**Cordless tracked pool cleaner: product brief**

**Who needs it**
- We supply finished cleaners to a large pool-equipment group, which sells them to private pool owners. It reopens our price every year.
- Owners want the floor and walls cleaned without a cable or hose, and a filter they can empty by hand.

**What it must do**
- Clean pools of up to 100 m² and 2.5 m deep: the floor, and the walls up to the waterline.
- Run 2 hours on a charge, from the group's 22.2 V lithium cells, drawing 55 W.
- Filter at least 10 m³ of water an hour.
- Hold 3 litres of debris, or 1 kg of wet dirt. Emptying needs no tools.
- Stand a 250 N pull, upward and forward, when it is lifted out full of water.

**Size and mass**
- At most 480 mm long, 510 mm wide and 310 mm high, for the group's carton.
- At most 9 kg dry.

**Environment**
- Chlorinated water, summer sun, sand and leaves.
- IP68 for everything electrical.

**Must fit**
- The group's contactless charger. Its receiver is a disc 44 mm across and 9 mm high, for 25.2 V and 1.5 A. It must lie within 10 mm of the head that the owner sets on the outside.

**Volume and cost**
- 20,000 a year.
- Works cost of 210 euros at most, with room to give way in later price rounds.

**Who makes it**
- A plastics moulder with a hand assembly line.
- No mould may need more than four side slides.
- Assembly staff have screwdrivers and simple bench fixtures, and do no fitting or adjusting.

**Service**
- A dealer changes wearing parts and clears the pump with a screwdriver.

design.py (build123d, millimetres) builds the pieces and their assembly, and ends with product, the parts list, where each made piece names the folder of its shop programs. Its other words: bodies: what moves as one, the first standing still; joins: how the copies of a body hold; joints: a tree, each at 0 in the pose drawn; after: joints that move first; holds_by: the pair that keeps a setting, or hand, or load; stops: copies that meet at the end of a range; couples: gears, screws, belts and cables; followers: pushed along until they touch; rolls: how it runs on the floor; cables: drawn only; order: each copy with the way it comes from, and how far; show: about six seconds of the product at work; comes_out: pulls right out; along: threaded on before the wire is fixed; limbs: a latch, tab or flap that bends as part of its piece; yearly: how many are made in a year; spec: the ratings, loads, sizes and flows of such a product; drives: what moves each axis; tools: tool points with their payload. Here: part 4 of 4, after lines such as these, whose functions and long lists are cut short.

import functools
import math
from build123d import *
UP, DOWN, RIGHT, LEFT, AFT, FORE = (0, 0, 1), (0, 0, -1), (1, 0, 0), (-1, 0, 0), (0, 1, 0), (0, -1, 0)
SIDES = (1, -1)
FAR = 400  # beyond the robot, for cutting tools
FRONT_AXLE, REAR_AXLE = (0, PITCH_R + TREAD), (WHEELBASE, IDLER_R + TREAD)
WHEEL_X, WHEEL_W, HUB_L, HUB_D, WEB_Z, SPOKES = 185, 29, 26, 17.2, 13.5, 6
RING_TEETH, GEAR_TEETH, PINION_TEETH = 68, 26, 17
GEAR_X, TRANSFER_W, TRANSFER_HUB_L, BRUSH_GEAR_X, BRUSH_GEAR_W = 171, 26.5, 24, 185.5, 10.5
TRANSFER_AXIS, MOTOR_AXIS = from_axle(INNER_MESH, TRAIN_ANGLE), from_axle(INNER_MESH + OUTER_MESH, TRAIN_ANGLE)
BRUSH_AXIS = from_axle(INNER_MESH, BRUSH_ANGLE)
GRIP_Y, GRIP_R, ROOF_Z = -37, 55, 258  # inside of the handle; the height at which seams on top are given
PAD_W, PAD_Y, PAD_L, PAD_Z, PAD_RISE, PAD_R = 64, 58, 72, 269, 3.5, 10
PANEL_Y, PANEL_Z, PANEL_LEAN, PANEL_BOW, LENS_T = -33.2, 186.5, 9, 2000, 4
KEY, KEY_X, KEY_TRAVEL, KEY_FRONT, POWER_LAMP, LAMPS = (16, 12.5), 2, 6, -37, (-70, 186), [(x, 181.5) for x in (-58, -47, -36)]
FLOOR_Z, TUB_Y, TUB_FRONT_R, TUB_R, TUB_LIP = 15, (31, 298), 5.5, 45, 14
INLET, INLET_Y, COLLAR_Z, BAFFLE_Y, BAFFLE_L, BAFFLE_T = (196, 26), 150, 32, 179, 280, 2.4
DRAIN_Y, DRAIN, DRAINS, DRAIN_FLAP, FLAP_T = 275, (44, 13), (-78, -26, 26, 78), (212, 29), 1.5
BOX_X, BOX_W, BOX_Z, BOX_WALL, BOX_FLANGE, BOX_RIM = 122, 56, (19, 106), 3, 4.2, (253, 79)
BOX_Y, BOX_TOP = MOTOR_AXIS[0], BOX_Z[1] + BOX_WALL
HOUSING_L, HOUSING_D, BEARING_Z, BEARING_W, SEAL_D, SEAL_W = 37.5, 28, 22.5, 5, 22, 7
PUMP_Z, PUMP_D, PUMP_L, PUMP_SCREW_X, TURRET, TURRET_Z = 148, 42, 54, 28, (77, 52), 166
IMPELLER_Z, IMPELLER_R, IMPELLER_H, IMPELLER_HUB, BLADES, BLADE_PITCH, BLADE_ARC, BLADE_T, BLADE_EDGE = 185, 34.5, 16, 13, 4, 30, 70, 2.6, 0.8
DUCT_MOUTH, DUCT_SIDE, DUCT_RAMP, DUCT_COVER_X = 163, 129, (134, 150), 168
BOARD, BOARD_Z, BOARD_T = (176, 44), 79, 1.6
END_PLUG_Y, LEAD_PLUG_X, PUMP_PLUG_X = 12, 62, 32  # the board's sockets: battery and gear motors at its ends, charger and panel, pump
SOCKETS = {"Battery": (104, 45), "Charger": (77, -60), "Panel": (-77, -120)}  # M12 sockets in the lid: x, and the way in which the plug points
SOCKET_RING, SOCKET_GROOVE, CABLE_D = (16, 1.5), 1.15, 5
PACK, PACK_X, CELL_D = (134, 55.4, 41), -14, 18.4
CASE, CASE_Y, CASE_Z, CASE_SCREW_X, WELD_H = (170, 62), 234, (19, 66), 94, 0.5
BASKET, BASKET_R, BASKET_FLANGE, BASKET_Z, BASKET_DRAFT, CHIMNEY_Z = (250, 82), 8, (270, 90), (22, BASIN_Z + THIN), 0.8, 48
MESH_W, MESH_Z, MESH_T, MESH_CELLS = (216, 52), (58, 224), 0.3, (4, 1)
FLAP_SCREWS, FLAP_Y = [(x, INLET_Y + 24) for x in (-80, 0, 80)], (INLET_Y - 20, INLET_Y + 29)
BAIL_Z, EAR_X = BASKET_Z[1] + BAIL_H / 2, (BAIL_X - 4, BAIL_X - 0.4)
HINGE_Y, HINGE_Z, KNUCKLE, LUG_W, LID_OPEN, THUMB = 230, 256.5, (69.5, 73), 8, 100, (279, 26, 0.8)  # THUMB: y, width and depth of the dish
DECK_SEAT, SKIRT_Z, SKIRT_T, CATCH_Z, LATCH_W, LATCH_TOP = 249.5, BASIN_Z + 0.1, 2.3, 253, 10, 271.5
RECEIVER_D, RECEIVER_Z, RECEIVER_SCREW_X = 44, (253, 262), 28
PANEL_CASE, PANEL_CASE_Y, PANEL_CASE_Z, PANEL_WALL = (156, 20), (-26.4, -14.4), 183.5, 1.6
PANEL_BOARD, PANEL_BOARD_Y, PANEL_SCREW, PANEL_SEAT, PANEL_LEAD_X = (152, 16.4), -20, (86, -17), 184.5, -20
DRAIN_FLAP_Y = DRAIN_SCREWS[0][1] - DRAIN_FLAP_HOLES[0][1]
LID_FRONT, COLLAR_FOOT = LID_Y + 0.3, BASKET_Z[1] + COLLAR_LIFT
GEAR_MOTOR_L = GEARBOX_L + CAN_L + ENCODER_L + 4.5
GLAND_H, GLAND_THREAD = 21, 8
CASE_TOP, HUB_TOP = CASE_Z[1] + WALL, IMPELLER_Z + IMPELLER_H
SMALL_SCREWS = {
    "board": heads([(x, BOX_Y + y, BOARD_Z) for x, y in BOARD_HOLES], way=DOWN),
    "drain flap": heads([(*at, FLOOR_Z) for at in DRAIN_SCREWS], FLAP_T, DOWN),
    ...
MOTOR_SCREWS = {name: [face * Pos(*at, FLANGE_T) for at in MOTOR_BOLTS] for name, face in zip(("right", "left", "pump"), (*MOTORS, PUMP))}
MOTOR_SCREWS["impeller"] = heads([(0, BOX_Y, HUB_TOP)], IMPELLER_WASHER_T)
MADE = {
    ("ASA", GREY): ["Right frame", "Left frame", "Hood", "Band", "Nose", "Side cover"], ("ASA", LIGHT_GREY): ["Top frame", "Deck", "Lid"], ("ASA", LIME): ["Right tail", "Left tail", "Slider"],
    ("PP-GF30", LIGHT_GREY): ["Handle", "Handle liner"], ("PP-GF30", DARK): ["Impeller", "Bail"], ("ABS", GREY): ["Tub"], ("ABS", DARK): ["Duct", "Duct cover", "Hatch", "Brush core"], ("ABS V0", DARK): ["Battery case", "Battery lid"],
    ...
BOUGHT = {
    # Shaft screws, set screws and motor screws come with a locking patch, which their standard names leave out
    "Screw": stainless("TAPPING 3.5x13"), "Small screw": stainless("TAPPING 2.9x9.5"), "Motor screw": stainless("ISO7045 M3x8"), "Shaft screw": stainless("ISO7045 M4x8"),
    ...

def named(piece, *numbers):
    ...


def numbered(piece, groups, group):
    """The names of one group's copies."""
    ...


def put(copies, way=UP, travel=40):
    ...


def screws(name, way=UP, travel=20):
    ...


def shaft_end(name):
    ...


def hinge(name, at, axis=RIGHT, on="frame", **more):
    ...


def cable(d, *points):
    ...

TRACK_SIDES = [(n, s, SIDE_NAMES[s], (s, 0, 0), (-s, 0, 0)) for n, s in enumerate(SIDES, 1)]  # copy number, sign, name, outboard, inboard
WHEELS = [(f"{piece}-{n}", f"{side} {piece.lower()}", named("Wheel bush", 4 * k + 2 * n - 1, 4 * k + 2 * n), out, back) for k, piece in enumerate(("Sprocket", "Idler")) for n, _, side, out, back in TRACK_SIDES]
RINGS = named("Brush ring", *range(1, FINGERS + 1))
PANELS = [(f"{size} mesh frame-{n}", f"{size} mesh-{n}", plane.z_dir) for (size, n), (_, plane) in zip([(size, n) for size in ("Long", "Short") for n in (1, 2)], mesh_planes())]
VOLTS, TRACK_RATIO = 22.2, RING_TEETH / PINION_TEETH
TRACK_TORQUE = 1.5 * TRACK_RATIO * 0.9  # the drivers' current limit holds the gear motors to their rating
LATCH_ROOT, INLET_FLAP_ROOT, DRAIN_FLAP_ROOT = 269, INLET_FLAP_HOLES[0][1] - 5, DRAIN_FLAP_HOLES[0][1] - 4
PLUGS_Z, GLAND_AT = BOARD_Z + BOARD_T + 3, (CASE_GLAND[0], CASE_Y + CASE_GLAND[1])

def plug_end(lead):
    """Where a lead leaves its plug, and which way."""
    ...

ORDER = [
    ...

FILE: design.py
    put("@handle", UP, 100), screws("handle", UP, 90), put("Top frame-1", UP, 170), screws("top frame", UP, 190), put("@basket", UP, 260), put("@lid", UP, 60),
    *[{"put": [f"{side.title()} tail-1"], "path": [[0, 5, 0], [s * 100, 0, 0]]} for _, s, side, _, _ in TRACK_SIDES], screws("tails"), put("Deck-1", UP, 110), screws("deck")]

product = {
    "name": "Cordless tracked pool cleaner",
    "yearly": 20000,
    "pieces": {**{name: {"folder": name.lower().replace(" ", "_"), "material": material, "finish": finish} for (material, finish), names in MADE.items() for name in names}, **BOUGHT},

    "bodies": {
        "frame": ["Tub-1"],
        **{body: [wheel, *bushes] for wheel, body, bushes, _, _ in WHEELS},
        **{f"{side} transfer gear": [f"Transfer gear-{n}"] for n, _, side, _, _ in TRACK_SIDES},
        **{f"{side} pinion": [f"{piece}-{n}" for piece in ("Pinion", "Drive shaft", "Set screw", "Motor shaft", "Bearing inner ring")] + sum(shaft_end(f"{side} pinion"), []) for n, _, side, _, _ in TRACK_SIDES},
        "brush": ["Brush shaft-1", "Brush core-1", "Brush gear-1", "Brush hub-1", *RINGS, *sum(shaft_end("right brush") + shaft_end("left brush"), [])],
        "impeller": ["Pump rotor-1", "Impeller shim-1", "Impeller-1", "Impeller washer-1", *numbered("Motor screw", MOTOR_SCREWS, "impeller")],
        "slider": ["Slider-1", "Magnet-1", "Slider O-ring-1"],
        "lid": ["Lid-1", "Lid gasket-1"],
        "basket": ["Basket-1", "Inlet flap-1", *named("Pivot pin", 1, 2), *numbered("Small screw", SMALL_SCREWS, "inlet flap"), *[copy for panel in PANELS for copy in panel[:2]]],
        "bail": ["Bail-1"]},
    "joins": [
        *[[bush, wheel, "press"] for wheel, _, bushes, _, _ in WHEELS for bush in bushes],
        *[[copy, f"{side.title()} frame-1", "press"] for n, _, side, _, _ in TRACK_SIDES for copy in (f"Axle-{n}", f"Axle-{n + 2}", f"Gear pin-{n}", f"Brush bush-{n}")],
        *[[f"Side cover-{n}", f"{side.title()} frame-1", "snap"] for n, _, side, _, _ in TRACK_SIDES],
        *[[f"{a}-{n}", f"{b}-{n}", "press"] for a, b in (("Bearing inner ring", "Drive shaft"), ("Drive seal", "Seal housing"), ("Hinge pin", "Hinge block")) for n in (1, 2)],
        *[[copy, "Brush core-1", "press"] for copy in RINGS],
        *[[copy, "Top frame-1", "snap"] for copy in named("Hinge block", 1, 2)],
        *[[pin, "Basket-1", "press"] for pin in named("Pivot pin", 1, 2)],
        *[join for frame, cloth, _ in PANELS for join in ([frame, cloth, "overmould"], [frame, "Basket-1", "snap"])],
        ["Pump seal-1", "Box lid-1", "press"], ["Lid gasket-1", "Lid-1", "press"], ["Baffle-1", "Tub-1", "snap"], ["Magnet-1", "Slider-1", "glue"],
        ["Battery lid-1", "Battery case-1", "weld"],  # ultrasonic, by the pack's supplier
        ["Potting-1", "Panel case-1", "glue"], ["Potting-1", "Panel board-1", "glue"]],
    "joints": [
        *[hinge(f"{side} {name}", (s * x, *axis)) for _, s, side, _, _ in TRACK_SIDES
          for name, x, axis in (("sprocket", WHEEL_X + HUB_L / 2, FRONT_AXLE), ("idler", WHEEL_X + HUB_L / 2, REAR_AXLE), ("transfer gear", GEAR_X + TRANSFER_HUB_L / 2, TRANSFER_AXIS), ("pinion", BOX_X + BEARING_Z, MOTOR_AXIS))],
        hinge("brush", (0, *BRUSH_AXIS)),
        hinge("impeller", (0, BOX_Y, IMPELLER_Z), UP),
        hinge("lid", (0, HINGE_Y, HINGE_Z), LEFT, range=[0, LID_OPEN], holds_by=["Lid-1", "Deck-1"]),
        # The basket is lifted by hand; in use it hangs in the top frame and the shut lid holds it down
        {"name": "basket", "type": "slide", "on": "frame", "moves": "basket", "at": [0, INLET_Y, BASKET_Z[0]], "axis": list(UP), "range": [0, 260], "comes_out": True, "holds_by": "hand", "after": {"lid": LID_OPEN}},
        hinge("bail", (0, INLET_Y, BAIL_Z), on="basket", range=[0, 180], holds_by="hand", after={"lid": LID_OPEN}),
        {"name": "slider", "type": "slide", "on": "frame", "moves": "slider", "at": [KEY_X, PANEL_Y, PANEL_Z], "axis": list(LEFT), "range": [0, KEY_TRAVEL], "holds_by": ["Slider O-ring-1", "Panel case-1"]}],
    "stops": [{"joint": "lid", "at": LID_OPEN, "between": ["Lid-1", "Top frame-1"]}, *[{"joint": "slider", "at": at, "between": ["Slider-1", "Lens-1"]} for at in (0, KEY_TRAVEL)],
              {"joint": "basket", "at": 0, "between": ["Basket-1", "Top frame-1"]}, *[{"joint": "bail", "at": at, "between": ["Bail-1", "Basket-1"]} for at in (0, 180)]],
    "couples": [
        *[couple for n, _, side, _, _ in TRACK_SIDES for couple in (
            {"follows": f"{side} idler", "drive": f"{side} sprocket", "between": [f"Idler-{n}", f"Sprocket-{n}"], "belt": f"Track-{n}"},
            {"follows": f"{side} transfer gear", "drive": f"{side} sprocket", "ratio": RING_TEETH / GEAR_TEETH, "between": [f"Transfer gear-{n}", f"Sprocket-{n}"]},
            {"follows": f"{side} pinion", "drive": f"{side} transfer gear", "ratio": -GEAR_TEETH / PINION_TEETH, "between": [f"Pinion-{n}", f"Transfer gear-{n}"]})],
        {"follows": "brush", "drive": "right sprocket", "ratio": RING_TEETH / GEAR_TEETH, "between": ["Brush gear-1", "Sprocket-1"]}],
    "limbs": [
        {"name": "latch", "of": "Lid-1", "box": [[-LATCH_W, LID_FRONT - 3, CATCH_Z - 6], [LATCH_W, LID_FRONT + 4, LATCH_ROOT]], "at": [0, LID_FRONT + 1, LATCH_ROOT], "axis": list(RIGHT), "range": [0, 5]},
        {"name": "inlet flap", "of": "Inlet flap-1", "box": [[-FAR, -FAR, -1], [FAR, INLET_FLAP_ROOT, FLAP_T + 1]], "at": [0, sum(FLAP_Y) / 2 + INLET_FLAP_ROOT, CHIMNEY_Z + FLAP_T], "axis": list(LEFT), "range": [0, 60]},
        {"name": "drain flap", "of": "Drain flap-1", "box": [[-FAR, -FAR, -1], [FAR, DRAIN_FLAP_ROOT, FLAP_T + 1]], "at": [0, DRAIN_FLAP_Y + DRAIN_FLAP_ROOT, FLOOR_Z - FLAP_T], "axis": list(RIGHT), "range": [0, 30]}],
    "followers": [{"joint": "latch", "between": ["latch", "Deck-1"], "toward": -1}],
    "drives": [*[{"joint": f"{side} sprocket", "by": [f"Gearbox-{n}", f"Motor shaft-{n}"], "rated": TRACK_TORQUE, "peak": TRACK_TORQUE, "speed": 110 * 6 * VOLTS / 24 / TRACK_RATIO} for n, _, side, _, _ in TRACK_SIDES],
               {"joint": "impeller", "by": ["Pump stator-1", "Pump rotor-1"], "rated": 0.11, "peak": 0.17, "speed": 2800 * 6 * VOLTS / 24}],
    "tools": [{"on": "Basket-1", "at": [0, INLET_Y, MESH_Z[0]], "payload_kg": 1}],  # wet dirt
    "rolls": {"along": list(FORE), "wheels": [[f"{side} sprocket", f"Sprocket-{n}"] for n, _, side, _, _ in TRACK_SIDES]},
    # Rails: 22.2 V, 2.5 A running and 5 A peak, from the pack through its protection board, two poles each way of the M12 plug, the 5 A fuse F1 and the main switch Q1; 5 V, 0.5 A from the step-down U1; 3.3 V, 0.1 A from U2.
    # Q1 opens when the slider is at OFF, whatever the controller does, and when the run is over. Only the 3.3 V stand-by rail from U8 then stays, with 0.05 mA for the sleeping controller and the Hall switch.
    # Gear motors: H-bridges U5 and U6 (DRV8871, limited to 1.25 A); two motor wires and four encoder wires run in a six-way plug to J2 and J3.
    # Pump: three-phase bridge U7 (DRV8313), limited to 2.4 A by the shunt R18; phases and Hall sensors on J4. Its current tells of a jam, and of running in air. The inertial sensor U4 is on the main board.
    # Panel: slider's Hall switch and four lamps on J5. Charging: 25.2 V, 1.5 A from the receiver on J6 through Q3, which is off unless the pack's thermistor on J1 reads 0 to 45 C.
    # The leads of the pump and the three sockets are plugged before the board is screwed under the lid.
    "cables": [
        cable(CABLE_D, plug_end("Battery"), ((134, 112, 130), AFT), ((134, 185, 130), AFT), ((102, 216, 122), (-1, 0.3, 0)), ((*GLAND_AT, CASE_TOP + GLAND_H + 3), DOWN), ((*GLAND_AT, CASE_Z[1] - 5), DOWN),
              ((PACK_X + PACK[0] / 2, GLAND_AT[1], CASE_Z[0] + 26), LEFT)),
        cable(CABLE_D, plug_end("Charger"), ((103, 24, 150), UP), ((103, 30, 215), UP), ((84, 42, 241), LEFT), ((45, 36, 246), (-1, 0, 0.3)), ((16, PAD_Y - 15, sum(RECEIVER_Z) / 2 - 1), (-1, 1, 0))),
        cable(CABLE_D, plug_end("Panel"), ((-99, 24, 152), UP), ((-74, 20, 178), RIGHT), ((-42, 18, PANEL_CASE_Z - 2), (1, -0.1, 0.1)), ((PANEL_LEAD_X, -4, PANEL_CASE_Z), FORE), ((PANEL_LEAD_X, PANEL_BOARD_Y, PANEL_CASE_Z), FORE)),
        cable(3, ((SOCKETS["Battery"][0], BOX_Y, BOX_TOP - 19), (-0.4, 0.6, -1)), ((BOARD[0] / 2, BOX_Y + END_PLUG_Y, PLUGS_Z + 1.5), LEFT)),
        *[cable(3, ((x, BOX_Y, BOX_TOP - 19), (-s, 0, -1)), ((s * LEAD_PLUG_X, BOX_Y, PLUGS_Z), (-s, 0, 0))) for s, x in ((1, SOCKETS["Charger"][0]), (-1, SOCKETS["Panel"][0]))],
        # The gear motors' leads run the length of the box, so that they are plugged with the lid 50 above it
        *[cable(3, ((s * (BOX_X - GEAR_MOTOR_L), BOX_Y - 5, MOTOR_AXIS[1]), (-s * 0.6, -0.6, 1)), ((s * 20, BOX_Y - 16, 73), (s, 0, 0)), ((s * 92, BOX_Y - 17, 72), (s, 0, 0)), ((s * 110, BOX_Y - 15, 79), UP),
                ((s * 100, BOX_Y - 13, PLUGS_Z + 3), (-s, 0, 0)), ((s * BOARD[0] / 2, BOX_Y - END_PLUG_Y, PLUGS_Z), (-s, 0, 0))) for s in SIDES],
        cable(3, ((20, BOX_Y + 15, PUMP_Z - PUMP_L + 6), (1, -0.6, 0)), ((PUMP_PLUG_X, BOX_Y, PLUGS_Z + 7), DOWN))],
    "order": ORDER,
    "show": [{"move": {"slider": KEY_TRAVEL}, "seconds": 0.5}, {"move": {"roll": 500, "impeller": 3600}, "seconds": 2.5, "steady": True}, {"move": {"slider": 0}, "seconds": 0.4},
             {"move": {"lid": LID_OPEN}, "seconds": 0.9}, {"move": {"bail": 90}, "seconds": 0.5}, {"move": {"basket": 200}, "seconds": 1.2}],
    "spec": {"grams": 8000, "volts": VOLTS, "watts": 55, "ip": 68, "run_hours": 2,
             "loads": [{"on": "Handle-1", "newtons": 250, "way": [0, -0.8, 0.6], "at": [0, GRIP_Y, 240]}],  # lifted out of the pool full of water
             "flows": [{"of": "water", "bar": 0.03, "in": [0, INLET_Y, FLOOR_Z + 4], "out": [DUCT_MOUTH - 3, 130, 200], "open": {"inlet flap": 60}, "bore": 5}]},
}
